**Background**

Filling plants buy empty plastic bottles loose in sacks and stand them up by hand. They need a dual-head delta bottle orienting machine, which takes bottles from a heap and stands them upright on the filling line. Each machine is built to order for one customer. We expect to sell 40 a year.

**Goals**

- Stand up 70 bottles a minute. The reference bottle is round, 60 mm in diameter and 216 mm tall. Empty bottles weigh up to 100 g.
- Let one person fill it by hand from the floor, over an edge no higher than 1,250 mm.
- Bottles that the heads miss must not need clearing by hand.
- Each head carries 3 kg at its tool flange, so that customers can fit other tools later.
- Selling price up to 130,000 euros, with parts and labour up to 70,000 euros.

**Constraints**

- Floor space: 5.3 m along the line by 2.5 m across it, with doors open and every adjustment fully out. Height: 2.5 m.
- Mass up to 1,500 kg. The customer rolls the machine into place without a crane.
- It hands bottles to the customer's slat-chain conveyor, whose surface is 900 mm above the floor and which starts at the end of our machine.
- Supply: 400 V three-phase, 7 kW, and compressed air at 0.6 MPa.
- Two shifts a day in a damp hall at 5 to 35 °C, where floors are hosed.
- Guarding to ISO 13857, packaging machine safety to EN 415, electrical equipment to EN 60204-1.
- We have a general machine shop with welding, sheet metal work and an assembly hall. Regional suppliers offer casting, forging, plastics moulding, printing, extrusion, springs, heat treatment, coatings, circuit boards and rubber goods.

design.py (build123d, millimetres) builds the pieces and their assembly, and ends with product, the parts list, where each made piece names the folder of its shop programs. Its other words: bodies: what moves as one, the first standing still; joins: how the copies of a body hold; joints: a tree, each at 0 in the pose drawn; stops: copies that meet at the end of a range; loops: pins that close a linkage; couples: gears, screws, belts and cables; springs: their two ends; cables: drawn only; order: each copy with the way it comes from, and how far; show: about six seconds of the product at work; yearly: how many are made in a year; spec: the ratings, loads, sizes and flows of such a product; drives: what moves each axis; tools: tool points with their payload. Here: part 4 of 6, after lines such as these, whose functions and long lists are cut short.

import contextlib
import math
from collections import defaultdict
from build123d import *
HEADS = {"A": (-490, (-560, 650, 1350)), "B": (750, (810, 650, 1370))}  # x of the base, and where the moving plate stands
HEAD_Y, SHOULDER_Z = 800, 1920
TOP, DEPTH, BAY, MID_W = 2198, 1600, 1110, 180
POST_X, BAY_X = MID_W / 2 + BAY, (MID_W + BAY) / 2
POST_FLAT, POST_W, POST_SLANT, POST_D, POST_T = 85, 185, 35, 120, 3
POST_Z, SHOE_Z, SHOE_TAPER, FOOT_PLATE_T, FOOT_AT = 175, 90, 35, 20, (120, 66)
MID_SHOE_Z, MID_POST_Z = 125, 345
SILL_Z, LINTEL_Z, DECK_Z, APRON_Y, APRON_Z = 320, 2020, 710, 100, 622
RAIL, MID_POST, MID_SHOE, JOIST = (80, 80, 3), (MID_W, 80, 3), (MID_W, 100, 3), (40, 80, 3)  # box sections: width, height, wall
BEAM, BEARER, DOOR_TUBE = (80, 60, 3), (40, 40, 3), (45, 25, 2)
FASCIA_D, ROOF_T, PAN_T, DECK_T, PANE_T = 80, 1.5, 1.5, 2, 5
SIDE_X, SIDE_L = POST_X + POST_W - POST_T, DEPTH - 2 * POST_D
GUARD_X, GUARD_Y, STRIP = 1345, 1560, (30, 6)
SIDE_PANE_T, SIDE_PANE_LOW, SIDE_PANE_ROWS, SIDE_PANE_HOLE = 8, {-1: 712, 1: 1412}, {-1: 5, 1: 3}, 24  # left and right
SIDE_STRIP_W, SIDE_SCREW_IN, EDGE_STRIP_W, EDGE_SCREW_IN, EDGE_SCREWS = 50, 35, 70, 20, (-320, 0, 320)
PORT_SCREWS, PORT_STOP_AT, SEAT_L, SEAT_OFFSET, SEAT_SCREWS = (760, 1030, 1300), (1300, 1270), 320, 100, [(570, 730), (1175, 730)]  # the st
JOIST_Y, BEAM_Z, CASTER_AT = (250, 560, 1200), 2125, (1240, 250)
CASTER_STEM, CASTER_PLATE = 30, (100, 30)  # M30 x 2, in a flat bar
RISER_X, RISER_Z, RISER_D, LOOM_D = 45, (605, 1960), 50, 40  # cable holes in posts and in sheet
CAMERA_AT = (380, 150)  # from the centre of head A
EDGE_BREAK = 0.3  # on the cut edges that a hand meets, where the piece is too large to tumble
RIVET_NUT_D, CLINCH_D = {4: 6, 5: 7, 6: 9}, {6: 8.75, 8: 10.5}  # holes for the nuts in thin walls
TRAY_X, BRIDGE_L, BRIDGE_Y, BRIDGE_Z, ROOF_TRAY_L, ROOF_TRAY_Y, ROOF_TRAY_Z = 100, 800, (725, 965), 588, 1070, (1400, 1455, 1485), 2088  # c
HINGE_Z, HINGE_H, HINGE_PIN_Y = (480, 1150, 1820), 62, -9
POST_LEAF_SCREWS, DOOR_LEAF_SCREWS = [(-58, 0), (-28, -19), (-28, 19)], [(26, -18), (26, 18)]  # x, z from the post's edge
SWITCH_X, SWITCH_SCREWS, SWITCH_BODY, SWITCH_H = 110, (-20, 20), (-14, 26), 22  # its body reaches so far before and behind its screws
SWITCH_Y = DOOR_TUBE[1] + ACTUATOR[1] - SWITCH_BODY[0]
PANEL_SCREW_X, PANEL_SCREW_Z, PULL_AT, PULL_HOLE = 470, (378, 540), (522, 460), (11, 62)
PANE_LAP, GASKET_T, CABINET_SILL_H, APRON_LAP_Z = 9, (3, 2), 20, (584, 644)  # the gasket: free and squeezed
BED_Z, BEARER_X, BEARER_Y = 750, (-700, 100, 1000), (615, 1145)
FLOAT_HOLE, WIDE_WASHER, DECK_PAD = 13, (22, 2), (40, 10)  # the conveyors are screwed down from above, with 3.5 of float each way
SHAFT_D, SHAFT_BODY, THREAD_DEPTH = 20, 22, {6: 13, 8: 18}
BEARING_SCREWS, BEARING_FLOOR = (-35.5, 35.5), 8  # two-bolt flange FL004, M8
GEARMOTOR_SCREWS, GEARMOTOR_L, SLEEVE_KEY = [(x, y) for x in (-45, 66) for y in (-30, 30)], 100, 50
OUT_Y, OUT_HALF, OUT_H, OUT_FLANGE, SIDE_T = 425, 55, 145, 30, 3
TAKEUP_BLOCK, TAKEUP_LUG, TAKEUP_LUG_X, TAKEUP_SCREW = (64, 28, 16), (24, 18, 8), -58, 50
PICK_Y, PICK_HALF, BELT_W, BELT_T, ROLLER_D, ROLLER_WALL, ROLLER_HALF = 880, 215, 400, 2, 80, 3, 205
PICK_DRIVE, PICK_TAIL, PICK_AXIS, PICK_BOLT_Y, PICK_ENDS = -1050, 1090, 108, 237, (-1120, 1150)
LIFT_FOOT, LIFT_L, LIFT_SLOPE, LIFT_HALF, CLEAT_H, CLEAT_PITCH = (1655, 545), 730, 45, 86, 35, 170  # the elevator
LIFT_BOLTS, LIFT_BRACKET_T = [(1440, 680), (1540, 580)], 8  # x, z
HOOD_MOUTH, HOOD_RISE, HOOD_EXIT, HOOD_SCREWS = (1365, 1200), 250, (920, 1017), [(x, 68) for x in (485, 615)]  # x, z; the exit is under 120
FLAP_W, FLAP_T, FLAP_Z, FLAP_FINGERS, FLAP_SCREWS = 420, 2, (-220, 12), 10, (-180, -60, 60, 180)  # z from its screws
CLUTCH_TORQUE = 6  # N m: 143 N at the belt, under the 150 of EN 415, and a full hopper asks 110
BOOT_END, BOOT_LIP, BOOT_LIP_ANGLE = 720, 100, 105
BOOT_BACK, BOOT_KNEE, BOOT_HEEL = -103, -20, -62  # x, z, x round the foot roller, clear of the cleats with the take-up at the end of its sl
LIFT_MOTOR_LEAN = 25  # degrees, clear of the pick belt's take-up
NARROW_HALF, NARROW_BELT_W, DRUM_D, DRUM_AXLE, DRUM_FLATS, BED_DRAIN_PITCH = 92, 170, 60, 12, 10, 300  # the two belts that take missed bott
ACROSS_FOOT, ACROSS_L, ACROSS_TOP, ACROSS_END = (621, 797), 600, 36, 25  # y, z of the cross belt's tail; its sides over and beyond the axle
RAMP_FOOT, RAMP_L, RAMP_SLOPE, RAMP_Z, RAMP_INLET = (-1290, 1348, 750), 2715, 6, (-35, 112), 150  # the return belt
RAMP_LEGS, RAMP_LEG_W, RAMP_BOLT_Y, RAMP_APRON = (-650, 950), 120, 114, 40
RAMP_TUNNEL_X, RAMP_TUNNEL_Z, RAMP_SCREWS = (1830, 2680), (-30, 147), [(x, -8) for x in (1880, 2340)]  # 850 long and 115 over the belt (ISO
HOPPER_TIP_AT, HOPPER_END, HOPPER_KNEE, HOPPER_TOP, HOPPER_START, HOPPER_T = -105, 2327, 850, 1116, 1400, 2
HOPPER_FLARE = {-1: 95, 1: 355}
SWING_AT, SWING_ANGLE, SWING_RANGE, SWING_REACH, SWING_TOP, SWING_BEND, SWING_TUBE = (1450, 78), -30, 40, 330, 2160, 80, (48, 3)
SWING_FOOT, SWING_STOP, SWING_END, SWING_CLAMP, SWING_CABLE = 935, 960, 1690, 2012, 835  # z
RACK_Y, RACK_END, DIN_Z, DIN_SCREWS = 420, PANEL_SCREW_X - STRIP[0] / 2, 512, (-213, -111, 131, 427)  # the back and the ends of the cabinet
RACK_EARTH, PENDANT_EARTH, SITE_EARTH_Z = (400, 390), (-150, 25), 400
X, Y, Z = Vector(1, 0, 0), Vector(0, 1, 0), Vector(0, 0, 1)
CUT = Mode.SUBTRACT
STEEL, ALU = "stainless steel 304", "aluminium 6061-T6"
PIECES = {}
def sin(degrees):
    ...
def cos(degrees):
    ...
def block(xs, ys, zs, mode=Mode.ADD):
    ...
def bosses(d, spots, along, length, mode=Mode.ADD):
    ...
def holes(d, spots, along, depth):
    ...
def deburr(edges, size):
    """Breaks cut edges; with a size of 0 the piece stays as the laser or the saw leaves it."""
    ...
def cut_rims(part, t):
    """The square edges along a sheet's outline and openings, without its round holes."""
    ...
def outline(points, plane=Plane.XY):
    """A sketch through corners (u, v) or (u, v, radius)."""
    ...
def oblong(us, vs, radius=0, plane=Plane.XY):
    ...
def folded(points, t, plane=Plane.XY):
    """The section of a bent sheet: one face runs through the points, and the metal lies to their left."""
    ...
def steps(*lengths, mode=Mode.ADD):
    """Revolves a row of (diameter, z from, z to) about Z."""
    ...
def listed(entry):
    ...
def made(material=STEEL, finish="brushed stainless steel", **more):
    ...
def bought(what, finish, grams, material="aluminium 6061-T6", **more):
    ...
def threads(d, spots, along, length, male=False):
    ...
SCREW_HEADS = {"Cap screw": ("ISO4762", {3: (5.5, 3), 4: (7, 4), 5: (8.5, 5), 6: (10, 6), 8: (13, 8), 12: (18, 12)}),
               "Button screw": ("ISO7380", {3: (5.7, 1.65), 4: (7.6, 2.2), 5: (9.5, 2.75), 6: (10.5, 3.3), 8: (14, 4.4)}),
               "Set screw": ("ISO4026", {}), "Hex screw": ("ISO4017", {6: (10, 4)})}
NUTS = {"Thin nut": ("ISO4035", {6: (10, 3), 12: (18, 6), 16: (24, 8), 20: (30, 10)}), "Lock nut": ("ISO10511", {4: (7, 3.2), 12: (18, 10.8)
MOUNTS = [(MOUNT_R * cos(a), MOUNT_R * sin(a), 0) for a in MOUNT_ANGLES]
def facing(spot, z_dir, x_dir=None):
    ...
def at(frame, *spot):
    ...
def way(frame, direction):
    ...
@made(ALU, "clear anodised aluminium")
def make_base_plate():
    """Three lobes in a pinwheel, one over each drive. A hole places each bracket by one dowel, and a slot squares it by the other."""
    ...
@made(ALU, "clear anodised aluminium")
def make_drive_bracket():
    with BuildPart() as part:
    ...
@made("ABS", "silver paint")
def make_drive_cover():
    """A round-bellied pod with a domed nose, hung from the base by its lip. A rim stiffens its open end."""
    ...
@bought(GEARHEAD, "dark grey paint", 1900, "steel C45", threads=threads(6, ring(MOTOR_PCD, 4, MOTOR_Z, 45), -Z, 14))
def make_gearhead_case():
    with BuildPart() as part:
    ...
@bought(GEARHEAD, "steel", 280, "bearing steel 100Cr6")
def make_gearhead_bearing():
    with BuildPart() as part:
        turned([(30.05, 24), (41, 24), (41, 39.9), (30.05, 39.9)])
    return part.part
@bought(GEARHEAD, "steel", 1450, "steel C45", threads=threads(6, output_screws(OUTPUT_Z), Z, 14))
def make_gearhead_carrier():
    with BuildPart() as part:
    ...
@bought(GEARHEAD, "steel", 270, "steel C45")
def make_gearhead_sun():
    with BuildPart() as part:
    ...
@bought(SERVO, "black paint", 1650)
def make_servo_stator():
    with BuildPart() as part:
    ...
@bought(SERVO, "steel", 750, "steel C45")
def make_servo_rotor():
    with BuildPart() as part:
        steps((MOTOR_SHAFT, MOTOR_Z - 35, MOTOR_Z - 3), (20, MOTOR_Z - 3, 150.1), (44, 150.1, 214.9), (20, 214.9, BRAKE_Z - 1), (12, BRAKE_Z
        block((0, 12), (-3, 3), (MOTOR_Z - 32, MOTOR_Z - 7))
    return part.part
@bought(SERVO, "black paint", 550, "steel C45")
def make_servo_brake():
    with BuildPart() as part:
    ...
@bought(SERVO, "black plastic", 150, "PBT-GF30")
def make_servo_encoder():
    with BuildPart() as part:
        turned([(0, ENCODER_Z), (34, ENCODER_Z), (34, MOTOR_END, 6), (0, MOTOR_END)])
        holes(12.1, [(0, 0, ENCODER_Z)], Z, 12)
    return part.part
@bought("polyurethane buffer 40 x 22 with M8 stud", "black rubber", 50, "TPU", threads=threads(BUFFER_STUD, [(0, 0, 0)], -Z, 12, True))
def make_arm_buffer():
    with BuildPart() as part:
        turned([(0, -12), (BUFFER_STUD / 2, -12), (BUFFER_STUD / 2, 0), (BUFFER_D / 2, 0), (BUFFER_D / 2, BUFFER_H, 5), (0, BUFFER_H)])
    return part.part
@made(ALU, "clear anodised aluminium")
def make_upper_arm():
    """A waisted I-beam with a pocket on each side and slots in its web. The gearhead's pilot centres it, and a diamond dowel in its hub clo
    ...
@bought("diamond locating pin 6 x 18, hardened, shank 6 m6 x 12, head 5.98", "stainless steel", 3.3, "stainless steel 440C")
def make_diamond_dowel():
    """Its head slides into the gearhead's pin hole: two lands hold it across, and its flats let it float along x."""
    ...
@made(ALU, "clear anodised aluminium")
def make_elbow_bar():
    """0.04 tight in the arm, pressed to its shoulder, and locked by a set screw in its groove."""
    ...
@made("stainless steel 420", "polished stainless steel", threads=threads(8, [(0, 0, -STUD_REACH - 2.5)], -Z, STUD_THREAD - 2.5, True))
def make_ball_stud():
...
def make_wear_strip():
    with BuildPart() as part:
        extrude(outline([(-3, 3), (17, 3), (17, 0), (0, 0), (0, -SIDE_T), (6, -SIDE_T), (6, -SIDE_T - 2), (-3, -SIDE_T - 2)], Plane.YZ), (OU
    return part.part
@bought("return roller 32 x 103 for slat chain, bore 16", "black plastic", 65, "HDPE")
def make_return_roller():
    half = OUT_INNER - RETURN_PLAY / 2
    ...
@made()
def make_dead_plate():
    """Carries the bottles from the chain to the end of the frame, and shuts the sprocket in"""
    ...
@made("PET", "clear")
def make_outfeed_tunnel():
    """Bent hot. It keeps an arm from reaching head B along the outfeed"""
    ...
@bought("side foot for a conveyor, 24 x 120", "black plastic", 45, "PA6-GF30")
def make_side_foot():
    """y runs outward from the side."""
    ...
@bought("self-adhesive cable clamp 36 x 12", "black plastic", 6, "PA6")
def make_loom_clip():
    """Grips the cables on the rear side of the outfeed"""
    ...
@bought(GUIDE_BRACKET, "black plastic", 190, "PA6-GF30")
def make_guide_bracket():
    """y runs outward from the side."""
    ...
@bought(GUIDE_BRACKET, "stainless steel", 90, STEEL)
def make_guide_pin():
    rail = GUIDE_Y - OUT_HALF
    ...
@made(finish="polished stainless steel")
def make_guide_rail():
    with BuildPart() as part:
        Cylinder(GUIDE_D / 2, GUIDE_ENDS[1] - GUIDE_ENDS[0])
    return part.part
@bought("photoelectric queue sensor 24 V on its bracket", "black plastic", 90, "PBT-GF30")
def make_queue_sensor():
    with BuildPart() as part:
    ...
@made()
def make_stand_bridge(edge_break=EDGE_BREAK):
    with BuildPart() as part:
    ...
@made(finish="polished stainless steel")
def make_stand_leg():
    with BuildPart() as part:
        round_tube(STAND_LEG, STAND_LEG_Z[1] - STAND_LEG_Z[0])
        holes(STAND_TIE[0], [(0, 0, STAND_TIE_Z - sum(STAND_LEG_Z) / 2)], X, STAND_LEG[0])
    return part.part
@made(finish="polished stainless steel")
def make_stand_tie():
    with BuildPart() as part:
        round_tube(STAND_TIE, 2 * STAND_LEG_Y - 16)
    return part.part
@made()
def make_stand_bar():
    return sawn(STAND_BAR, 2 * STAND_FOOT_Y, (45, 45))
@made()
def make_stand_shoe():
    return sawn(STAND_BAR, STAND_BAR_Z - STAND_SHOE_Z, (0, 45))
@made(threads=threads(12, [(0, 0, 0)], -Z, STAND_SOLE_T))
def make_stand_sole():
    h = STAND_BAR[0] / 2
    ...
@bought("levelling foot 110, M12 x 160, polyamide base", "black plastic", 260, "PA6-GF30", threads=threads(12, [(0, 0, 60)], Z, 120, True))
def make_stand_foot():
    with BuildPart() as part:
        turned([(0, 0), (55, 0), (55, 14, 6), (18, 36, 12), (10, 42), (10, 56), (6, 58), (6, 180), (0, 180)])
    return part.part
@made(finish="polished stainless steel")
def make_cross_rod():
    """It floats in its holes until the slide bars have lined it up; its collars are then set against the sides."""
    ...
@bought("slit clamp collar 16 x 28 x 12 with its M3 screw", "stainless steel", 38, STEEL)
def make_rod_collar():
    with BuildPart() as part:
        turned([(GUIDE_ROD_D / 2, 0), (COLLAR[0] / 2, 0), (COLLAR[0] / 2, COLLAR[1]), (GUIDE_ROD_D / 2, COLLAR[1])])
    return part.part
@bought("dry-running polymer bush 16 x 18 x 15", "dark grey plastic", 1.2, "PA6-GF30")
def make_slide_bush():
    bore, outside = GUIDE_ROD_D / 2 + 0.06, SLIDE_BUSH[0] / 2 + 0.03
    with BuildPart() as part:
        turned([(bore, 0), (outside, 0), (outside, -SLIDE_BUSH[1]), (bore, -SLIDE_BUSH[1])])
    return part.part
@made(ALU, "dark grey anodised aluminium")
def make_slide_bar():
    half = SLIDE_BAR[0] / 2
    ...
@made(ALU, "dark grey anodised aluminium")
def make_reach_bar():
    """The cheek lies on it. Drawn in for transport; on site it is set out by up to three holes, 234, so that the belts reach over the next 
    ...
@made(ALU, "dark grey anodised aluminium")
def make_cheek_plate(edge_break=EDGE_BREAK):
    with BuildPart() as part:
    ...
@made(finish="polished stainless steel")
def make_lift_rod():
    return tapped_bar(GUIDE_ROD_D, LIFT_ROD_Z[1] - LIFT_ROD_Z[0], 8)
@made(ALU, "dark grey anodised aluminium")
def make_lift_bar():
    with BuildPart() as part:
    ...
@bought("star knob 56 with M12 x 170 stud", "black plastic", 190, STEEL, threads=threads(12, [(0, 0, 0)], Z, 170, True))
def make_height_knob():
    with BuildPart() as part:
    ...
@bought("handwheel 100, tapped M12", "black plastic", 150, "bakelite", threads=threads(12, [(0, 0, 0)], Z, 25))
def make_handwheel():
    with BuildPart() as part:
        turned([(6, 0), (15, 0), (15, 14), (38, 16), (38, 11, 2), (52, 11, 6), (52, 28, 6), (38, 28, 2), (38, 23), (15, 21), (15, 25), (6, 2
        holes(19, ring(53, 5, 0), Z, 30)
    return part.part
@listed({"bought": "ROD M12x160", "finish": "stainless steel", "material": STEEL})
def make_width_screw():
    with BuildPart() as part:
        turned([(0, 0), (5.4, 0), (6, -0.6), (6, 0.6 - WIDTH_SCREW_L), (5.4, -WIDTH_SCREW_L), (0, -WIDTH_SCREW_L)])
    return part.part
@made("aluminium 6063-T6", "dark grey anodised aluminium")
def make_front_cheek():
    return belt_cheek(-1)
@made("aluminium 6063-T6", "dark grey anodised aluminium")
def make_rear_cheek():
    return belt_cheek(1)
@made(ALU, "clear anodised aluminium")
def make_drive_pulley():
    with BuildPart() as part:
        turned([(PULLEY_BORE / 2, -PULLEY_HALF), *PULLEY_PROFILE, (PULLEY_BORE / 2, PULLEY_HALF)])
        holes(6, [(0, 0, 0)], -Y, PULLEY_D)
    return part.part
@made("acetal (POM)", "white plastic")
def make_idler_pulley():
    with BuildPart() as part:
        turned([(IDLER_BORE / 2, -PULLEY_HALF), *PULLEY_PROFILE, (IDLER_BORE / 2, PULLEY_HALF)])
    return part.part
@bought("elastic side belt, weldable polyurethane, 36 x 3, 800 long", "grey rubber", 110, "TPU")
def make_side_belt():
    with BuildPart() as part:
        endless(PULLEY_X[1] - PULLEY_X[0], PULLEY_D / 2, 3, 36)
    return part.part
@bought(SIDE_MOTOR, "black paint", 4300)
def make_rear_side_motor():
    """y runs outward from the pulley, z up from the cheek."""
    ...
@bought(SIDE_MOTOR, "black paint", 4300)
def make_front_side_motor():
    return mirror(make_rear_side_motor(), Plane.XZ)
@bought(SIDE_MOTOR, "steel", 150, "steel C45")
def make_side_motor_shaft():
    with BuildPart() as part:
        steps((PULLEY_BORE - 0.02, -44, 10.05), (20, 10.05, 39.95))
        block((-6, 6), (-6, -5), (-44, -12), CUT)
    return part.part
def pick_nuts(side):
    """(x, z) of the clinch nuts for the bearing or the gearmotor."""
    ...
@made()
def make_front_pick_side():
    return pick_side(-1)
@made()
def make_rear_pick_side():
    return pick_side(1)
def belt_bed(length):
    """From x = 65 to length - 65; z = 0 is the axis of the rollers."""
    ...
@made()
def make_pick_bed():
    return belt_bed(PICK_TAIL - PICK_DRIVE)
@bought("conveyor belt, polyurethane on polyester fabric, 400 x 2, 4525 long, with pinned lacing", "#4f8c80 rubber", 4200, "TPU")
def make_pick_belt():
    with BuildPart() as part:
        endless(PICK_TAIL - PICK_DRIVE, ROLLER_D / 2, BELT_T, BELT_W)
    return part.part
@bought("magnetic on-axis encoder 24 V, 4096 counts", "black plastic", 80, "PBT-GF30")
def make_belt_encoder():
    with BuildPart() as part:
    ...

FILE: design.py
@listed({"bought": "MAGNET 6x3"})
def make_encoder_magnet():
    with BuildPart() as part:
        bosses(6, [(0, 0, 0)], Z, 3)
    return part.part


# ---------------------------------------------------------------- cross belt and return belt: x runs with the belt from its tail, and z = 0 is the axles
NARROW_INNER, BED_GAP = NARROW_HALF - SIDE_T, DRUM_D / 2 + 5
RAMP_BED_L = RAMP_L / 2 - BED_GAP
ACROSS = Pos(CHUTE_X[0] + NARROW_HALF, *ACROSS_FOOT) * Rot(0, 0, 90)
RAMP = Pos(*RAMP_FOOT) * Rot(0, -RAMP_SLOPE, 0)
CHUTE_Z = (ACROSS_FOOT[1] + ACROSS_TOP - DECK_Z, 342)
DRUM_MOTOR = "drum motor 60 x 174, crowned, 30 W 400 V 0.15 A, 0.25 m/s, IP66, M12 axle with flats"
DRUM_IDLER = "conveyor roller 60 x 174, crowned, on sealed bearings, M12 axle with flats"


def drum_axle(core):
    end = NARROW_HALF + 7.5
    with BuildPart() as part:
        steps((DRUM_AXLE, -end, -NARROW_INNER), (18, -NARROW_INNER, -74.9), (core, -74.9, 74.9), (18, 74.9, NARROW_INNER), (DRUM_AXLE, NARROW_INNER, end))
        for side in (1, -1):
            for zs in ((-end, -NARROW_INNER), (NARROW_INNER, end)):
                block((-DRUM_AXLE, DRUM_AXLE), (side * DRUM_FLATS / 2, side * DRUM_AXLE), zs, CUT)
    return part.part


def drum_shell():
    with BuildPart() as part:
        Cylinder(DRUM_D / 2, 2 * NARROW_INNER - 4)
        steps((18.1, -NARROW_INNER, -75), (DRUM_D - 4, -75, 75), (18.1, 75, NARROW_INNER), mode=CUT)
    return part.part


DRUM_THREADS = [thread for end in (1, -1) for thread in threads(DRUM_AXLE, [(0, 0, end * NARROW_INNER)], Z * end, SIDE_T + 7.5, True)]


@bought(DRUM_MOTOR, "stainless steel", 1400, STEEL, threads=DRUM_THREADS)
def make_drum_stator():
    return drum_axle(DRUM_D - 10)


@bought(DRUM_MOTOR, "stainless steel", 800, STEEL)
def make_drum_shell():
    return drum_shell()


@bought(DRUM_IDLER, "stainless steel", 500, STEEL, threads=DRUM_THREADS)
def make_narrow_axle():
    return drum_axle(22)


@bought(DRUM_IDLER, "stainless steel", 650, STEEL)
def make_narrow_roller():
    return drum_shell()


def narrow_belt(length):
    """Stretched 2%, it needs no take-up."""
    with BuildPart() as part:
        endless(length, DRUM_D / 2, BELT_T, NARROW_BELT_W)
    return part.part


@bought("elastic conveyor belt, weldable polyurethane, cross-ribbed, 170 x 2, 1365 long", "white rubber", 550, "TPU")
def make_cross_belt():
    return narrow_belt(ACROSS_L)


@bought("elastic conveyor belt, weldable polyurethane, cross-ribbed, 170 x 2, 5515 long", "white rubber", 2250, "TPU")
def make_return_belt():
    return narrow_belt(RAMP_L)


def narrow_bed(length):
    """About its own middle; wash water drains through its slots."""
    top = DRUM_D / 2
    with BuildPart() as part:
        extrude(folded([(NARROW_INNER, 0), (NARROW_INNER, top), (-NARROW_INNER, top), (-NARROW_INNER, 0)], DECK_T, Plane.YZ), length / 2, both=True)
        with BuildSketch(Plane.XY.offset(top)), GridLocations(BED_DRAIN_PITCH, 0, round(length / BED_DRAIN_PITCH), 1):
            SlotOverall(60, 8)
        extrude(amount=-DECK_T, mode=CUT)
    return part.part


@made()
def make_cross_bed():
    return narrow_bed(ACROSS_L - 2 * BED_GAP)


@made()
def make_return_bed():
    """Two lie end to end."""
    return narrow_bed(RAMP_BED_L)


def axle_slots(length, plane=Plane.XZ):
    """Open to the ends; the belt holds the axles in them, and their flats take the motor's torque."""
    half = DRUM_FLATS / 2 + 0.15
    for xs in ((-DRUM_D, DRUM_AXLE / 2), (length - DRUM_AXLE / 2, length + DRUM_D)):
        extrude(oblong(xs, (-half, half), 1.5, plane), 2 * NARROW_HALF, both=True, mode=CUT)


@made()
def make_cross_side():
    """Stands on the deck, with an arch to wash through."""
    sole = DECK_Z - ACROSS_FOOT[1]
    with BuildPart() as part:
        extrude(oblong((-ACROSS_END, ACROSS_L + ACROSS_END), (sole, ACROSS_TOP), 2, Plane.XZ), SIDE_T / 2, both=True)
        extrude(oblong((80, ACROSS_L - 80), (sole - 45, sole + 45), 15, Plane.XZ), SIDE_T, both=True, mode=CUT)
        axle_slots(ACROSS_L)
    return part.part


@made()
def make_transfer_plate():
    """Slides the bottles from the nose of the pick belt on to the cross belt."""
    side, top = CHUTE_X[0] + 2 * NARROW_HALF, DECK_Z + CHUTE_Z[0]
    with BuildPart() as part:
        extrude(folded([(PICK_DRIVE - ROLLER_D / 2 - BELT_T - 5, BED_Z + PICK_AXIS + 6), (side, top), (side, top - 25)], DECK_T, Plane.XZ), AXLE_HALF - 3, both=True)
    return part.part


@made()
def make_end_chute():
    """Keeps missed bottles on the cross belt, and closes the tail of the return belt; y = 0 is the middle of the pick belt, and z = 0 the deck."""
    (x0, x1), (low, high), half, ramp = CHUTE_X, CHUTE_Z, PICK_HALF + 5, RAMP_FOOT[1] - PICK_Y
    wall = [(20 - half, low), (ramp - 48, low, 3), (ramp - 48, 50, 5), (ramp + NARROW_HALF, 50, 5), (ramp + NARROW_HALF, high, 10), (20 - half, high)]
    cheek = [(x0 + 20, low), (x1, low), (x1, 220, 10), (x1 + 85, 220, 10), (x1 + 85, 350, 10), (x1 - 5, 450, 10), (x1 - 70, 450, 10), (x1 - 70, high, 5), (x0 + 20, high)]
    with BuildPart() as part:
        extrude(folded([(x0, 20 - half), (x0, -half), (x0 + 20, -half)], DECK_T, Plane.XY.offset(low)), high - low, dir=Z)
        extrude(outline(wall, Plane.YZ.offset(x0)), DECK_T, dir=X)
        extrude(outline(cheek, Plane.XZ.offset(half)), DECK_T, dir=Y)
    return part.part

@made()
def make_chute_cheek():
    """The inner wall of the cross belt, behind the pick belt."""
    (low, high), side, half = CHUTE_Z, CHUTE_X[0] + NARROW_HALF + NARROW_INNER, PICK_HALF
    with BuildPart() as part:
        extrude(folded([(side, ACROSS_FOOT[0] + ACROSS_L + ACROSS_END - PICK_Y), (side, half), (CHUTE_X[1], half)], DECK_T, Plane.XY.offset(low)), high - low, dir=Z)
    return part.part


def return_side(side, edge_break):
    """In the machine's own x and z, with two legs whose feet are folded outward. The front one is low where the bottles come in."""
    (low, high), end, belt = RAMP_Z, DRUM_D / 2 + 6, DRUM_D / 2 + BELT_T
    ramp = Pos(0, -RAMP_FOOT[1], 0) * RAMP
    inner = Plane(at(ramp, 0, side * NARROW_INNER, 0), way(ramp, X), -Y)
    crest = [(RAMP_INLET, high, 10), (RAMP_INLET, belt, 5), (-end, belt, 3)] if side < 0 else [(10 - end, high, 5), (-end, belt)]
    apron = [(RAMP_L - 4 * RAMP_APRON, low, 10), (RAMP_L - 3 * RAMP_APRON, low - RAMP_APRON, 10), (RAMP_L + end, low - RAMP_APRON, 10)]
    with BuildPart() as part:
        extrude(outline([(-end, low, 5), *apron, (RAMP_L + end, high, 30), *crest], inner), SIDE_T, dir=Y * side)
        for x in RAMP_LEGS:
            axis = RAMP_FOOT[2] + (x - RAMP_FOOT[0]) * sin(RAMP_SLOPE) / cos(RAMP_SLOPE)
            leg = [(side * NARROW_INNER, axis), (side * NARROW_INNER, PAD_Z), (side * (RAMP_BOLT_Y + 16), PAD_Z)]
            extrude(folded(leg[::side], SIDE_T, Plane.YZ.offset(x)), RAMP_LEG_W / 2, both=True)
        holes(FLOAT_HOLE, [(x, side * RAMP_BOLT_Y, PAD_Z) for x in RAMP_LEGS], Z, SIDE_T)
        holes(CLINCH_D[6], [at(ramp, x, 0, z) for x, z in RAMP_SCREWS], Y * side, NARROW_HALF)
        axle_slots(RAMP_L, inner)
        deburr(cut_rims(part, SIDE_T), edge_break)
    return part.part


@made()
def make_front_return_side(edge_break=EDGE_BREAK):
    return return_side(-1, edge_break)


@made()
def make_rear_return_side(edge_break=EDGE_BREAK):
    return return_side(1, edge_break)


@made("PET", "clear")
def make_return_tunnel():
    """Bent hot. It keeps an arm from reaching head B along the return belt."""
    (x0, x1), (low, high) = RAMP_TUNNEL_X, RAMP_TUNNEL_Z
    with BuildPart() as part:
        extrude(folded([(-NARROW_HALF, low), (-NARROW_HALF, high), (NARROW_HALF, high), (NARROW_HALF, low)], PANE_T, Plane.YZ.offset(x0)), x1 - x0, dir=X)
        holes(10, [(x, -2 * NARROW_HALF, z) for x, z in RAMP_SCREWS], Y, 4 * NARROW_HALF)
    return part.part


# ---------------------------------------------------------------- elevator: x runs up the belt from the foot roller, y = 0 is its middle, z stands out of the belt
ELEVATOR = Location(Plane((LIFT_FOOT[0], PICK_Y, LIFT_FOOT[1]), (-cos(LIFT_SLOPE), 0, sin(LIFT_SLOPE)), (sin(LIFT_SLOPE), 0, cos(LIFT_SLOPE))))
LIFT_HEAD, LIFT_MOTOR_UP = at(ELEVATOR, LIFT_L, 0, 0), Vector(-sin(LIFT_MOTOR_LEAN), 0, cos(LIFT_MOTOR_LEAN))


def on_elevator(x, z):
    spot = at(ELEVATOR.inverse(), x, PICK_Y, z)
    return (spot.X, 0, spot.Z)


def elevator_nuts(side):
    """(thread, places) of the clinch nuts: for the bearing or the gearmotor, and for the bracket and the hood."""
    flange = [LIFT_HEAD + LIFT_MOTOR_UP.cross(Y) * x + LIFT_MOTOR_UP * y for x, y in GEARMOTOR_SCREWS]
    drive = [on_elevator(spot.X, spot.Z) for spot in flange] if side > 0 else [(LIFT_L, 0, z) for z in BEARING_SCREWS]
    return [(DRIVE_NUT[side], drive), (6, [on_elevator(*spot) for spot in LIFT_BOLTS] + [(x, 0, z) for x, z in HOOD_SCREWS])]


def elevator_side(side, edge_break):
    h = LIFT_HALF
    with BuildPart() as part:
        extrude(outline([(-168, h, 4), (BOOT_HEEL, -h, 6), (LIFT_L + 85, -h, 30), (LIFT_L + 85, h, 30)], Plane.XZ), SIDE_T, dir=Y)
        cut_slot(LIFT_L + 85, 0, 170 + SHAFT_BODY + 2, SHAFT_BODY + 2)
        cut_slot(0, 0, 44, 9)
        for d, spots in elevator_nuts(side):
            holes(CLINCH_D[d], spots, Y, SIDE_T)
        deburr(cut_rims(part, SIDE_T), edge_break)
    return part.part


@made()
def make_front_elevator_side(edge_break=EDGE_BREAK):
    return elevator_side(-1, edge_break)


@made()
def make_rear_elevator_side(edge_break=EDGE_BREAK):
    return elevator_side(1, edge_break)


@made()
def make_elevator_bed():
    return belt_bed(LIFT_L)


@made()
def make_elevator_boot(edge_break=EDGE_BREAK):
    """Closes the underside, and follows the cleats round the foot so that they scoop it empty. Its lip slides the bottles on to the pick belt and shuts that belt's tail."""
    h, lip = LIFT_HALF, (BOOT_END + BOOT_LIP * cos(BOOT_LIP_ANGLE), -LIFT_HALF - BOOT_LIP * sin(BOOT_LIP_ANGLE))
    with BuildPart() as part:
        extrude(folded([(BOOT_BACK, h - 2), (BOOT_BACK, BOOT_KNEE), (BOOT_HEEL, -h), (BOOT_END, -h), lip], DECK_T, Plane.XZ), AXLE_HALF, both=True)
        for side in (1, -1):
            block((BOOT_END - 50, LIFT_L), (side * (AXLE_HALF - 2), side * AXLE_HALF), (-3 * h, 0), CUT)
        deburr(cut_rims(part, DECK_T), edge_break)
    return part.part


def hood_line():
    """The inside of the hood, from its exit over the pick belt back to its mouth above the hopper."""
    (x, z), top, slant = HOOD_EXIT, LIFT_HEAD.Z + HOOD_RISE, 115
    return [on_elevator(*spot)[::2] for spot in ((x, z), (x, top - slant), (x + slant, top), (HOOD_MOUTH[0], top), HOOD_MOUTH)]


FLAP = facing((HOOD_MOUTH[0] + PANE_T, PICK_Y, HOOD_MOUTH[1] + 20), X, Y)


@made("PET", "clear")
def make_hood_roof():
    """Bent hot and bonded between its cheeks. It keeps an arm from head B, and the falling bottles on the pick belt. Its mouth lies over the hopper's rim, and it stays 140 clear of the cleats."""
    lip = ELEVATOR.inverse() * FLAP
    with BuildPart() as part:
        extrude(folded(hood_line()[::-1], PANE_T, Plane.XZ), PICK_HALF, both=True)
        holes(5, [at(lip, x, 0, 0) for x in FLAP_SCREWS], way(lip, -Z), PANE_T)
    return part.part


@made("PET", "clear")
def make_hood_cheek():
    """It steps over the hopper's gusset, and is cut away round the bearing and the gearmotor."""
    room, low, over, lip = 90, HOOD_SCREWS[0][1] - 18, LIFT_HALF + 3, on_elevator(HOOD_MOUTH[0] + PANE_T, HOOD_MOUTH[1])[::2]
    gusset, heel = HOOD_SCREWS[0][0] - 25, on_elevator(LIFT_HEAD.X - LIFT_HEAD.Z + HOOD_EXIT[1] - room / cos(LIFT_SLOPE), HOOD_EXIT[1])[::2]
    with BuildPart() as part:
        extrude(outline([(lip[0] - lip[1] + over, over), (gusset, over, 3), (gusset, low, 5), (LIFT_L + room, low), heel, *hood_line(), lip], Plane.XZ), PANE_T / 2, both=True)
        extrude(folded(hood_line()[::-1], PANE_T, Plane.XZ), PANE_T / 2, both=True)
        holes(2 * room, [(LIFT_L, -PANE_T, 0)], Y, 2 * PANE_T)
        holes(10, [(x, -PANE_T, z) for x, z in HOOD_SCREWS], Y, 2 * PANE_T)
    return part.part


@made("silicone", "white rubber")
def make_hood_flap():
    """Its fingers sweep riding bottles back into the hopper, and give way to one that is caught."""
    with BuildPart() as part:
        extrude(oblong((-FLAP_W / 2, FLAP_W / 2), FLAP_Z, 4), FLAP_T, dir=Z)
        with BuildSketch(), Locations((0, FLAP_Z[0])), GridLocations(FLAP_W / FLAP_FINGERS, 0, FLAP_FINGERS - 1, 1):
            SlotOverall(300, 4, rotation=90)
        extrude(amount=FLAP_T, mode=CUT)
        holes(4.5, [(x, 0, 0) for x in FLAP_SCREWS], Z, FLAP_T)
    return part.part


@made()
def make_flap_bar(edge_break=EDGE_BREAK):
    with BuildPart() as part:
        extrude(oblong((-FLAP_W / 2, FLAP_W / 2), (-FLAP_Z[1], FLAP_Z[1]), 4), SIDE_T, dir=Z)
        holes(4.5, [(x, 0, 0) for x in FLAP_SCREWS], Z, SIDE_T)
        deburr(cut_rims(part, SIDE_T), edge_break)
    return part.part


@bought("cleated elevator belt, polyurethane on polyester fabric, 400 x 2, 1712 long, cleats 35 high, with pinned lacing", "white rubber", 2300, "TPU")
def make_elevator_belt():
    r = ROLLER_D / 2 + BELT_T
    with BuildPart() as part:
        endless(LIFT_L, ROLLER_D / 2, BELT_T, BELT_W)
        with Locations((LIFT_L / 2, 0)), GridLocations(CLEAT_PITCH, 2 * r + CLEAT_H, 5, 2):
            Box(5, CLEAT_H, BELT_W)
    return part.part


# ---------------------------------------------------------------- hopper: its origin is the tip of its V, between the sides of the elevator
HOPPER_TIP = at(ELEVATOR, HOPPER_TIP_AT, 0, LIFT_HALF)
HOPPER_L, HOPPER_RISE, HOPPER_H = HOPPER_END - HOPPER_TIP.X, HOPPER_KNEE - HOPPER_TIP.Z, HOPPER_TOP - HOPPER_TIP.Z
HOPPER_BACK = HOPPER_START - HOPPER_TIP.X
HOPPER_SLANT = HOPPER_RISE / sin(LIFT_SLOPE)


def hopper_rims(part, along, out):
    """Both edges of the top rim, and those of the outer face; the inner edges of the seams stay square for the weld."""
    rim = part.edges().filter_by(along).group_by(Axis.Z)[-1]
    outer = [edge for face in part.faces().sort_by(SortBy.AREA)[-4:] if face.normal_at().dot(out) > 0 for edge in face.edges()]
    return [edge for edge in cut_rims(part, HOPPER_T) if edge in rim + outer]


def hopper_wall(side, edge_break):
    """An upright band over a leaning triangle, with the metal outside."""
    flare, bend = HOPPER_FLARE[side], 6
    slant = math.hypot(flare, HOPPER_RISE)
    lean, tip = Vector(0, side * flare, HOPPER_RISE) / slant, Vector(0, side * PICK_HALF, 0)
    knee, out = tip + lean * slant, X.cross(lean) * -side
    left, right = -HOPPER_RISE * (1 - bend / slant), HOPPER_L * (1 - bend / slant)
    with BuildPart() as part:
        section = [knee + Z * bend, knee, knee - lean * bend]
        extrude(folded([(p.Y, p.Z) for p in section[::side]], HOPPER_T, Plane.YZ.offset(left)), right - left, dir=X)
        extrude(outline([(-HOPPER_RISE * 12 / slant, 12), (HOPPER_L * 12 / slant, 12), (right, slant - bend), (left, slant - bend)], Plane(tip, X, X.cross(lean))), HOPPER_T, dir=out)
        low = HOPPER_RISE + bend
        band = [(-low, low), (HOPPER_L, low), (HOPPER_L, HOPPER_H), (280, HOPPER_H, 200), (HOPPER_BACK, HOPPER_H - 56, 10), (HOPPER_BACK, -HOPPER_BACK)]
        extrude(outline(band, Plane.XZ.offset(-knee.Y)), HOPPER_T, dir=Y * side)
        deburr(hopper_rims(part, Axis.X, Y * side), edge_break)
    return part.part


@made()
def make_front_hopper_wall(edge_break=EDGE_BREAK):
    return hopper_wall(-1, edge_break)


@made()
def make_rear_hopper_wall(edge_break=EDGE_BREAK):
    return hopper_wall(1, edge_break)


@made()
def make_hopper_floor(edge_break=EDGE_BREAK):
    slant, bend = math.hypot(HOPPER_L, HOPPER_RISE), 6
    lean, knee = Vector(HOPPER_L, 0, HOPPER_RISE) / slant, Vector(HOPPER_L, 0, HOPPER_RISE)
    edge = lambda side, s: side * (PICK_HALF + HOPPER_FLARE[side] * s / slant)
    with BuildPart() as part:
        section = [knee + Z * bend, knee, knee - lean * bend]
        extrude(folded([(p.X, p.Z) for p in section], HOPPER_T, Plane.XZ.offset(-edge(-1, slant - bend))), edge(1, slant - bend) - edge(-1, slant - bend), dir=Y)
        extrude(outline([(s, edge(side, s)) for s, side in ((0.6, -1), (slant - bend, -1), (slant - bend, 1), (0.6, 1))], Plane((0, 0, 0), lean, lean.cross(Y))), HOPPER_T, dir=Y.cross(lean))
        block((HOPPER_L, HOPPER_L + HOPPER_T), (edge(-1, slant), edge(1, slant)), (HOPPER_RISE + bend, HOPPER_H))
        deburr(hopper_rims(part, Axis.Y, X), edge_break)
    return part.part


def hopper_gusset(side, edge_break):
    """Lies in the plane of the top edges of the elevator, and closes the hopper beside it. The inner edges of its seams stay square for the weld."""
    flare, end, inside = HOPPER_FLARE[side], -HOPPER_BACK / cos(LIFT_SLOPE), HOPPER_T * (side < 0)
    with BuildPart() as part:
        extrude(outline([(25, 0), (end, 0), (end, flare), (HOPPER_SLANT, flare), (25, flare * 25 / HOPPER_SLANT)]), HOPPER_T, dir=Z)
        seams = part.edges().filter_by_position(Axis.Z, inside - 0.1, inside + 0.1).filter_by(Axis.Y, reverse=True)
        deburr([edge for edge in cut_rims(part, HOPPER_T) if edge not in seams], edge_break)
    return part.part


@made()
def make_front_gusset(edge_break=EDGE_BREAK):
    return hopper_gusset(-1, edge_break)


@made()
def make_rear_gusset(edge_break=EDGE_BREAK):
    return hopper_gusset(1, edge_break)


# ---------------------------------------------------------------- assembly: places, bodies, joins and order
PLACES, BODIES, JOINS, ORDER = defaultdict(list), defaultdict(list, frame=[]), [], [[]]
JOINTS, LOOPS, COUPLES, DRIVES, STOPS, SPRINGS, TOOLS, CABLES = [], [], [], [], [], [], [], []
HERE, GEARMOTORS = Location(), {}


def copy_of(piece, place, on="frame", **joins):
    """Names one more copy; joins are weld=[copies], press=[copies] and so on."""
    PLACES[piece].append(place)
    name = f"{piece}-{len(PLACES[piece])}"
    BODIES[on].append(name)
    JOINS.extend([name, other, kind] for kind, others in joins.items() for other in others)
    return name


def step(names, source, travel=60):
    """source: the way it comes from, a path of several moves, or how it is laid in place."""
    how = {"in_place": source} if isinstance(source, str) else {"path": source} if isinstance(source, list) else {"from": source, "travel": travel}
    ORDER[-1].append({"put": names, **(how if ORDER[-1] else {})})
    return names


def put(piece, place, source=Z, travel=60, on="frame", **joins):
    return step([copy_of(piece, place, on, **joins)], source, travel)[0]


def put_unit(parts, place, source=Z, travel=60):
    """The parts of one bought unit, as {piece: body}."""
    return step([copy_of(piece, place, on) for piece, on in parts.items()], source, travel)


@contextlib.contextmanager
def aside(name, source, travel=60):
    """What is put inside this block is built on the bench, and goes in as one."""
    ORDER.append([])
    yield
    own = ORDER.pop()
    ORDER[-1].append({"group": name, "steps": own})
    step([f"@{name}"], source, travel)

def screws(kind, d, length, frame, spots, along, on="frame", path=None):
    """spots: where the heads bear; along: the way that the shanks point."""
    piece = f"{kind} M{d}x{length}"
    PIECES[piece] = {"bought": f"{SCREW_HEADS[kind][0]} M{d}x{length}", "finish": "stainless steel", "material": STEEL}
    return step([copy_of(piece, frame * facing(spot, -along), on) for spot in spots], path or way(frame, -along), length + 10)


def nuts(kind, d, frame, spots, along, travel=20, path=None):
    piece = f"{kind} M{d}"
    PIECES[piece] = {"bought": f"{NUTS[kind][0]} M{d}", "finish": "stainless steel", "material": STEEL}
    return step([copy_of(piece, frame * facing(spot, along)) for spot in spots], path or way(frame, along), travel)


def dowels(d, length, frame, spots, along, tight_in, on="frame"):
    """spots: their inner ends; along: the way that they come from."""
    piece = f"Dowel {d}x{length}"
    PIECES[piece] = {"bought": f"ISO2338 {d}x{length}", "finish": "stainless steel", "material": STEEL}
    return step([copy_of(piece, frame * facing(spot, along), on, press=[tight_in]) for spot in spots], way(frame, along), length + 15)


def inserts(d, frame, spots, along, wall, on="frame"):
    """Rivet nuts, set from the screws' side; along: the way that the screws point."""
    piece = {4: "Small insert", 5: "Rivet insert", 6: "Large insert"}[d]
    return step([copy_of(piece, frame * facing(spot, -along), on, crimp=[wall]) for spot in spots], way(frame, -along), 20)


def clinch(frame, spots, along, sheet, d=6):
    return step([copy_of("Clinch insert" if d == 6 else "Large clinch insert", frame * facing(spot, -along), crimp=[sheet]) for spot in spots], way(frame, along), 10)


def joint(name, on, moves, spot, axis, kind="hinge", **more):
    JOINTS.append({"name": name, "type": kind, "on": on, "moves": moves, "at": spot, "axis": axis, **more})


def copies(piece, shape):
    return [place * shape for place in PLACES[piece]]


def lying(spot, along, up=Z):
    """The place of a tube whose X runs along that way."""
    return facing(spot, up, along)


def fit_corner(sx, rear):
    """One corner post with its back, shoe and sole; a rear post is a front one turned over or round."""
    y, sy = (DEPTH, -1) if rear else (0, 1)
    origin, handed = Vector(sx * POST_X, y, 0), sx * sy > 0
    turn, spot = Rot(0, 0, 180 * rear), lambda a, b, c: origin + Vector(sx * a, sy * b, c)
    with aside(f"corner {sx} {rear}", X * sx):
        if rear:
            post = put("Rear post", Pos(origin) * turn * (HERE if handed else Pos(0, 0, TOP + POST_Z) * Rot(0, 180, 0)))
        else:
            post = put("Right post" if handed else "Left post", Pos(origin))
        back = put("Post back", facing(spot(0, POST_D - POST_T / 2, 0), Z, X * sx), Y * sy, weld=[post])
        shoe = put("Right shoe" if handed else "Left shoe", Pos(origin) * turn, -Z, 250, weld=[post])
        slope = Vector(sx * (SHOE_TAPER + 5), 0, SHOE_Z - POST_Z).normalized()
        put("Shoe cheek", facing(spot(2, 0 if handed else POST_D - POST_T, POST_Z - 3), slope.cross(Y * sx), slope), -X * sx, weld=[shoe, back])
        put("Corner sole", facing(spot(0, 0, SHOE_Z + FOOT_PLATE_T / 2), Z if handed else -Z, X * sx), -Z, weld=[shoe, back])
    return post, back


def fit_centre(rear):
    y, inward = (DEPTH, -1) if rear else (0, 1)
    shoe_y = y + inward * MID_SHOE_Y
    with aside(f"centre {rear}", -X):
        shoe = put("Centre shoe", lying((0, shoe_y, MID_SHOE_Z + FOOT_PLATE_T + MID_SHOE_L / 2), Z, -Y))
        put("Centre sole", Pos(0, shoe_y, MID_SHOE_Z), -Z, weld=[shoe])
        cap = put("Shoe cap", Pos(0, shoe_y, MID_POST_Z - POST_T), weld=[shoe])
        post = put("Riser post" if rear else "Centre post", lying((0, y + inward * MID_POST[1] / 2, MID_POST_MID), Z, -Y), weld=[cap])
    return shoe, post


def weld_cross_frame(deck_sheet):
    with aside("cross frame", Z):
        bed = put("Cross bed", ACROSS * Pos(ACROSS_L / 2, 0, 0))
        outer, inner = (put("Cross side", ACROSS * Pos(0, side * (NARROW_HALF - SIDE_T / 2), 0), -X * side, weld=[bed, deck_sheet]) for side in (1, -1))
        put("Transfer plate", Pos(0, PICK_Y, 0), X, weld=[inner])
        put("End chute", Pos(0, PICK_Y, DECK_Z), weld=[outer])
        put("Chute cheek", Pos(0, PICK_Y, DECK_Z), weld=[inner])


def fit_frame():
    """TIG welded in a jig; the middle seams of deck and pan and every seam of the cabinet are welded tight, and other sheet is stitched. Cut edges are deburred, and seams are pickled and brushed."""
    rail_z, half, rail_y = SILL_Z - RAIL[1] / 2, RAIL[0] / 2, (RAIL[0] / 2, DEPTH - RAIL[0] / 2)
    posts, backs, sills, sides = {}, {}, {}, {}
    posts[1, 0], backs[1, 0] = fit_corner(1, 0)
    sides[1] = put("Side rail", lying((SIDE_X - half, DEPTH / 2, rail_z), Y), X, 120, weld=[backs[1, 0]])
    posts[1, 1], backs[1, 1] = fit_corner(1, 1)
    JOINS.append([backs[1, 1], sides[1], "weld"])
    for rear in (0, 1):
        sills[1, rear] = put("Sill rail", lying((BAY_X, rail_y[rear], rail_z), X), -X, weld=[posts[1, rear]])
    shoes, mids = zip(*[fit_centre(rear) for rear in (0, 1)])
    cross = put("Cross rail", lying((0, DEPTH / 2, rail_z), Y), -X, 200, weld=shoes)
    for rear in (0, 1):
        sills[-1, rear] = put("Sill rail", lying((-BAY_X, rail_y[rear], rail_z), X), -X, weld=[shoes[rear]])
        posts[-1, rear], backs[-1, rear] = fit_corner(-1, rear)
        JOINS.extend([[shoes[rear], sills[1, rear], "weld"], [posts[-1, rear], sills[-1, rear], "weld"]])
    sides[-1] = put("Side rail", lying((half - SIDE_X, DEPTH / 2, rail_z), Y), -X, 120, weld=[backs[-1, 0], backs[-1, 1]])
    pans, racks, joists, decks = {}, {}, {}, {}
    for sx in (1, -1):
        for y in (CASTER_AT[1], DEPTH - CASTER_AT[1]):
            put("Caster plate", facing((sx * CASTER_AT[0], y, SILL_Z - RAIL[1] - CASTER_PLATE[1] / 2), Z, X * sx), -Z, weld=[sides[sx]])
        pans[sx] = put("Floor pan", facing((0, DEPTH / 2, SILL_Z), Z, X * sx), Z, 2000, weld=[sides[sx], cross, sills[sx, 0], sills[sx, 1], *pans.values()])
        racks[sx] = put("Control rack" if sx > 0 else "Drive rack", facing((sx * BAY_X, RACK_Y, 0), -Y, X), Z, 450, weld=[pans[sx], *racks.values()])
        put("Cable bridge", Pos(sx * (TRAY_X + BRIDGE_L / 2), sum(BRIDGE_Y) / 2, 0), weld=[pans[sx]])
        joists[sx] = put("Side joist", lying((sx * (GUARD_X - JOIST[0] / 2), DEPTH / 2, JOIST_Z), Y), X * sx, 120, weld=[backs[sx, 0], backs[sx, 1]])
    put("Air bracket", AIR_FRAME, weld=[pans[-1]])
    filler = put("Cabinet filler", HERE, weld=pans.values())
    longs = []
    for y in JOIST_Y:
        foot = put("Prop foot", Pos(0, y, CABINET_Z[0]), weld=pans.values())
        prop = put("Joist prop", lying((0, y, PROP_Z + PROP_L / 2), Z, Y), weld=[foot])
        longs.append(put("Long joist", lying((0, y, JOIST_Z), X), weld=[prop, *joists.values()]))
    for sx in (1, -1):
        with aside(f"deck {sx}", Z, 1900):
            decks[sx] = put("Right deck" if sx > 0 else "Left deck", Pos(0, 0, DECK_Z), weld=[joists[sx], racks[sx], filler, *longs, *decks.values()])
            opening = Pos(sx * BAY_X, APRON_Y + DECK_T + STRIP[1] / 2, 0)
            lap = put("Apron lap", opening * Pos(0, 0, sum(APRON_LAP_Z) / 2), -Z, weld=[decks[sx]])
            strips = step([copy_of("Panel strip", opening * Pos(end * sx * PANEL_SCREW_X, 0, 0), weld=[decks[sx], lap, wall]) for end, wall in ((-1, filler), (1, racks[sx]))], -Z)
            put("Cabinet sill", opening * Pos(0, 0, sum(CABINET_SILL_Z) / 2), -Z, weld=[*strips, pans[sx]])
    for x in BEARER_X:
        bearer = put("Conveyor bearer", lying((x, sum(BEARER_Y) / 2, DECK_Z + BEARER[1] / 2), Y), weld=[decks[1 if x > 0 else -1]])
        inserts(6, HERE, [spot for spot in PICK_BOLTS if spot[0] == x], -Z, bearer)
    step([copy_of("Deck pad", Pos(x, y, z - DECK_PAD[1] / 2), weld=[decks[1 if x > 0 else -1]]) for x, y, z in SADDLE_BOLTS + RAMP_BOLTS], Z)
    weld_cross_frame(decks[-1])
    for side in (1, -1):
        put("Elevator bracket", Pos(SIDE_X, PICK_Y + side * (PICK_HALF + LIFT_BRACKET_T / 2), 0), X, weld=[sides[1]])
    guard_seats = [put("Guard seat", lying((GUARD_X + STRIP[1] - BEARER[0] / 2, y - end * SEAT_OFFSET, z), Y * end, Z * end), weld=[decks[1]]) for end, (y, z) in zip((1, -1), SEAT_SCREWS)]
    transom = put("Side joist", lying((GUARD_X - JOIST[0] / 2, DEPTH / 2, JOIST_Z + SIDE_PANE_LOW[1] - SIDE_PANE_LOW[-1]), Y), X, 120, weld=[backs[1, 0], backs[1, 1]])
    front = put("Front fascia", Pos(0, 0, LINTEL_Z), -Y, 120, weld=[posts[1, 0], posts[-1, 0], mids[0]])
    beams = []
    for head, (x, _) in HEADS.items():
        for piece, mounts in (("Twin beam", MOUNTS[::2]), ("Single beam", MOUNTS[1:2])):
            with aside(f"{piece} {x}", Y, 120):
                beams.append(put(piece, lying((x + mounts[0][0], DEPTH / 2, BEAM_Z + BEAM[1] / 2), Y), weld=[front]))
                step([copy_of("Mount pillar", Pos(x + mx, HEAD_Y + my, BEAM_Z), weld=beams[-1:]) for mx, my, _ in mounts], -Z, 80)
                if piece == "Twin beam" and head == "A":
                    put("Camera arm", Pos(x + CAMERA_AT[0], HEAD_Y + CAMERA_AT[1], BEAM_Z), -Z, weld=beams[-1:])
                elif piece == "Twin beam":
                    put("Camera bracket", CAMERA_SEAT, X, weld=beams[-1:])
        put("Roof tray", Pos(math.copysign(TRAY_X + ROOF_TRAY_L / 2, x), 0, 0), -Z, weld=beams[-2:])
    rear = put("Rear fascia", Pos(0, DEPTH, LINTEL_Z) * Rot(0, 0, 180), Y, 120, weld=[posts[1, 1], posts[-1, 1], mids[1], *beams])
    for sx in (1, -1):
        fascia_side = put("Side fascia", Pos(sx * SIDE_X, DEPTH / 2, LINTEL_Z) * Rot(0, 0, 90 * sx), X * sx, 120, weld=[backs[sx, 0], backs[sx, 1]])
        put("Rear mullion", lying((sx * BAY_X, GUARD_Y - 1 - JOIST[0] / 2, (LINTEL_Z + DECK_Z) / 2), Z, X), Y, 120, weld=[decks[sx], rear])
        plane = sx * (GUARD_X + STRIP[1] / 2)
        uprights = [put("Right strip" if sx > 0 else "Left strip", facing((plane, y, 0), Z, inward), X * sx, weld=[backs[sx, end]]) for end, (y, inward) in enumerate(((POST_D, Y), (DEPTH - POST_D, -Y)))]
        for up, (_, z), member in zip((1, -1), side_screws(sx)[1][::len(EDGE_SCREWS)], (transom if sx > 0 else joists[sx], fascia_side)):
            put("Edge strip", facing((plane, DEPTH / 2, z - up * (EDGE_STRIP_W / 2 - EDGE_SCREW_IN)), X * up, Y), X * sx, weld=[member, *uprights])
        for x, post in ((MID_W / 2 + STRIP[0] / 2, mids[1]), (POST_X - STRIP[0] / 2, posts[sx, 1])):
            put("Guard strip", Pos(sx * x, GUARD_Y + STRIP[1] / 2, 0), Y, weld=[post])
        put("Right roof" if sx > 0 else "Left roof", Pos(0, 0, TOP), weld=[front, rear, fascia_side])
    for post, edges in ((posts[-1, 0], [(-POST_X, 1)]), (mids[0], [(-MID_W / 2, -1), (MID_W / 2, 1)]), (posts[1, 0], [(POST_X, -1)])):
        inserts(5, HERE, [(edge + hand * x, 0, z + dz) for edge, hand in edges for z in HINGE_Z for x, dz in POST_LEAF_SCREWS], Y, post)
    inserts(6, HERE, [(POST_X + POST_W, y, z) for y, z in SWING_SCREWS], -X, posts[1, 0])
    for spot, seat in zip(SEAT_SCREWS, guard_seats):
        inserts(6, HERE, [(GUARD_X + STRIP[1], *spot)], -X, seat)
    stud = facing((0, DEPTH, SITE_EARTH_Z), Y, X)
    inserts(5, stud, [(0, 0, 0)], -Z, mids[1])
    put("Earth lug", stud, Y)
    screws("Cap screw", 5, 10, stud, [(0, 0, 1)], -Z)
    inserts(4, HERE, [(x + dx, SWITCH_Y, LINTEL_Z) for x in SWITCHES for dx in SWITCH_SCREWS], Z, front)
    step([copy_of("Sheet bushing", Pos(*DECK_HOLES[sx], DECK_Z), snap=[decks[sx]]) for sx in (1, -1)], Z)
    step([copy_of("Post bushing", facing((sx * RISER_X, DEPTH - MID_POST[1], z), -Y), snap=[mids[1]]) for sx in (1, -1) for z in RISER_Z], -Y)
    put("Post bushing", facing((POST_X + POST_HOLE[0], POST_D, POST_HOLE[1]), Y), Y, snap=[backs[1, 0]])
    put("Post bushing", facing((POST_X + POST_W, SWING_AT[1], SWING_CABLE), X), X, snap=[posts[1, 0]])
    feet = [(sx * (POST_X + FOOT_AT[0]), y, SHOE_Z) for sx in (1, -1) for y in (FOOT_AT[1], DEPTH - FOOT_AT[1])] + [(0, y, MID_SHOE_Z) for y in (MID_SHOE_Y, DEPTH - MID_SHOE_Y)]
    for x, y, z in feet:
        with aside(f"foot {x} {y}", -Z, 100):
            put_unit({"Levelling foot": "frame", "Foot pad": "frame"}, Pos(x, y, 0))
            nuts("Thin nut", 20, HERE, [(x, y, z - 10)], Z, 100)
    for sx in (1, -1):
        seats = [Pos(sx * CASTER_AT[0], y, SILL_Z - RAIL[1]) * Rot(0, 0, 180 * (sx > 0)) for y in (CASTER_AT[1], DEPTH - CASTER_AT[1])]
        step([copy_of("Caster nut", seat) for seat in seats], [-X * sx * 90, -Z * 150])
        step([copy_of("Caster", seat * Pos(0, 0, -CASTER_PLATE[1])) for seat in seats], -Z, 175)
    return longs, beams


def fit_drive_end(name, shaft, half, motor_up, bearing_x, speed):
    """The bearing on the front side and the gearmotor on the rear side of a drive shaft that lies along +y."""
    body = f"{name} drive"
    case, sleeve, rated, peak = ("Clutch gearmotor", "Clutch sleeve", CLUTCH_TORQUE, CLUTCH_TORQUE) if name == "elevator" else ("Gearmotor", "Gearmotor sleeve", 50, 90)
    front, rear = shaft * Pos(0, 0, -half) * Rot(180, 0, 0), shaft * Pos(0, 0, half)
    housing, motor = facing(front.position, -Y, bearing_x), facing(rear.position, Y, motor_up.cross(Y))
    step([copy_of("Bearing housing", housing), copy_of("Bearing insert", front, body, clamp=[BODIES[body][0]])], -Y, 30)
    screws("Cap screw", 8, 16, housing, [(x, 0, BEARING_FLOOR) for x in BEARING_SCREWS], -Z)
    unit = step([copy_of(case, motor), copy_of(sleeve, rear, body)], Y, 110)
    screws("Cap screw", 6, 16, motor, [(*spot, 8) for spot in GEARMOTOR_SCREWS], -Z)
    joint(name, "frame", body, shaft.position, speed * Y / abs(speed))
    GEARMOTORS[name] = motor
    DRIVES.append({"joint": name, "by": unit, "rated": rated, "peak": peak, "speed": abs(speed), "brake": False})
    return motor


def fit_encoder(motor, shaft, body):
    put("Encoder magnet", motor * Pos(0, 0, GEARMOTOR_L - 4), Y, on=body, glue=[shaft])
    put("Belt encoder", motor * Pos(0, 0, GEARMOTOR_L), Y)
    screws("Cap screw", 4, 10, motor, [(x, 0, GEARMOTOR_L + 4) for x in ENCODER_SCREWS], -Z)


def axle_end(axle, half, end):
    """On the outer face of a side; x points the way that tightens."""
    return axle * facing((0, 0, end * half), Z * end, X)


def weld_lug(axle, end, side):
    face = axle_end(axle, PICK_HALF, end)
    put("Takeup lug", face * Pos(TAKEUP_LUG_X, 0, 0), way(face, Z), 20, weld=[side])


def fit_takeup(axle):
    middle = TAKEUP_BLOCK[2] / 2
    for face in (axle_end(axle, PICK_HALF, end) for end in (1, -1)):
        put("Takeup block", face * Pos(0, 0, middle), way(face, Z))
        screws("Button screw", 8, 35, face, [(0, 0, TAKEUP_BLOCK[2])], -Z)
        with aside(f"jack screw {len(PLACES['Takeup block'])}", way(face, -X), 30):
            screws("Hex screw", 6, TAKEUP_SCREW, face, [(-TAKEUP_BLOCK[0] / 2 - TAKEUP_SCREW, 0, middle)], X)
            nuts("Thin nut", 6, face, [(TAKEUP_LUG_X - NUTS["Thin nut"][1][6][1], 0, middle)], X, 35)


def fit_belt(name, belt, drive, tail, motor_up, bearing_x):
    """Drive roller, tail roller and belt of the pick conveyor or the elevator; each roller's x points out of its end."""
    body, idler = f"{name} drive", f"{name} tail"
    with aside(body, way(drive, X), 120):
        shaft = put("Roller shaft", drive, on=body)
        near = put("Roller end", drive * Pos(0, 0, ROLLER_HALF), Y, 150, body, weld=[shaft])
        tube = put("Roller tube", drive, -Y, 480, body, weld=[near])
        put("Roller end", drive * Rot(180, 0, 0) * Pos(0, 0, ROLLER_HALF), -Y, on=body, weld=[shaft, tube])
        step([copy_of("Key", drive * Pos(d / 2, 0, z), body, press=[shaft]) for z, d in ROLLER_KEYS], way(drive, X))
    motor = fit_drive_end(name, drive, PICK_HALF, motor_up, bearing_x, -280)
    with aside(idler, way(tail, Y) * (1 if way(tail, Y).Z > 0 else -1), 140):
        follower = put("Roller tube", tail, on=idler)
        flips = [tail, tail * Rot(180, 0, 0)]
        ends = [put("Idler end", flip * Pos(0, 0, ROLLER_HALF), way(flip, Z), on=idler, weld=[follower]) for flip in flips]
        axle = f"Idler axle-{len(PLACES['Idler axle']) + 1}"
        for k, (flip, end) in enumerate(zip(flips, ends)):
            seat = flip * Pos(0, 0, ROLLER_HALF - 12)
            step([copy_of("Inner ring", seat, press=[axle]), copy_of("Outer ring", seat, idler, press=[end])], way(flip, Z))
            if not k:
                put("Idler axle", tail, -way(flip, Z), 440)
    fit_takeup(tail)
    joint(idler, "frame", idler, tail.position, -Y)
    COUPLES.append({"follows": idler, "drive": name, "between": [follower, tube], "belt": put(*belt, "threaded")})
    return motor, shaft


def bolt_down(spots, length, path=None):
    """From above, once the conveyor is lined up; spots: where its feet lie."""
    step([copy_of("Wide washer", Pos(x, y, z + SIDE_T)) for x, y, z in spots], path or Z, 20)
    screws("Cap screw", 6, length, Pos(0, 0, SIDE_T + WIDE_WASHER[1]), spots, -Z, path=path)


def fit_narrow_belt(name, frame, length, motor_end, paths):
    """Drum motor, roller and belt of the cross belt or the return belt; paths: how the tail's and the head's come in."""
    shells = {}
    for end, path in enumerate(paths):
        seat, driven = frame * facing((end * length, 0, 0), Y, X), end == motor_end
        body = name if driven else f"{name} idler"
        unit = put_unit({"Drum stator": "frame", "Drum shell": body} if driven else {"Narrow axle": "frame", "Narrow roller": body}, seat, path)
        for side in (1, -1):
            nuts("Thin nut", DRUM_AXLE, seat, [(0, 0, side * NARROW_HALF)], Z * side)
        joint(body, "frame", body, seat.position, way(frame, Y))
        shells[driven] = unit[1]
        if driven:
            DRIVES.append({"joint": name, "by": unit, "rated": 3, "peak": 5, "speed": 450, "brake": False})
    belt = put(name.capitalize(), frame * facing((0, 0, 0), Y, X), "threaded")  # and then welded endless
    COUPLES.append({"follows": f"{name} idler", "drive": name, "between": [shells[False], shells[True]], "belt": belt})


def fit_return():
    """What the heads miss drops on the cross belt, and rides up the return belt into the hopper."""
    fit_narrow_belt("cross belt", ACROSS, ACROSS_L, 1, [[Y * end * 65, X * 45, Z * 400] for end in (-1, 1)])
    with aside("return conveyor", [Z * 2, X * 200, Z * 45, -Y * 40, X * 2700]):
        beds, sides = [], []
        for end in (-1, 1):
            beds.append(put("Return bed", RAMP * Pos((RAMP_L + end * RAMP_BED_L) / 2, 0, 0), way(RAMP, X), weld=beds))
        for side, word in ((-1, "Front"), (1, "Rear")):
            with aside(f"{word} return side", Y * side):
                sides.append(put(f"{word} return side", Pos(0, RAMP_FOOT[1], 0), weld=beds))
                clinch(RAMP, [(x, side * NARROW_HALF, z) for x, z in RAMP_SCREWS], -Y * side, sides[-1])
        put("Port filler", Pos(GUARD_X + STRIP[1] + DECK_T, RAMP_FOOT[1], 0), -Z, weld=sides)
        fit_narrow_belt("return belt", RAMP, RAMP_L, 0, [[way(RAMP, X) * end * 80] for end in (-1, 1)])
        put("Return tunnel", RAMP, Z, 180)
        for side in (-1, 1):
            screw_pane(RAMP * facing((0, side * NARROW_HALF, 0), Y * side, -X * side), [(-side * x, z) for x, z in RAMP_SCREWS])
    bolt_down(RAMP_BOLTS, 12, [Z * 520, X * 100, Y * 450])


def fit_pick_belt():
    frame, axis_z = Pos(0, PICK_Y, BED_Z), BED_Z + PICK_AXIS
    drive, tail = facing((PICK_DRIVE, PICK_Y, axis_z), Y, -X), facing((PICK_TAIL, PICK_Y, axis_z), Y, X)
    with aside("pick conveyor", [Z * 5, X * 2700]):
        bed = put("Pick bed", Pos(PICK_DRIVE, PICK_Y, axis_z))
        for side, word in ((-1, "Front"), (1, "Rear")):
            with aside(f"{word} pick side", Y * side):
                sheet = put(f"{word} pick side", frame, weld=[bed])
                clinch(frame, [(x, side * PICK_HALF, z) for x, z in pick_nuts(side)], -Y * side, sheet, DRIVE_NUT[side])
                weld_lug(tail, side, sheet)
        motor, shaft = fit_belt("pick belt", ("Pick belt", facing(drive.position, -Y, X)), drive, tail, -X, Z)
        fit_encoder(motor, shaft, "pick belt drive")
    bolt_down(PICK_BOLTS, 16)
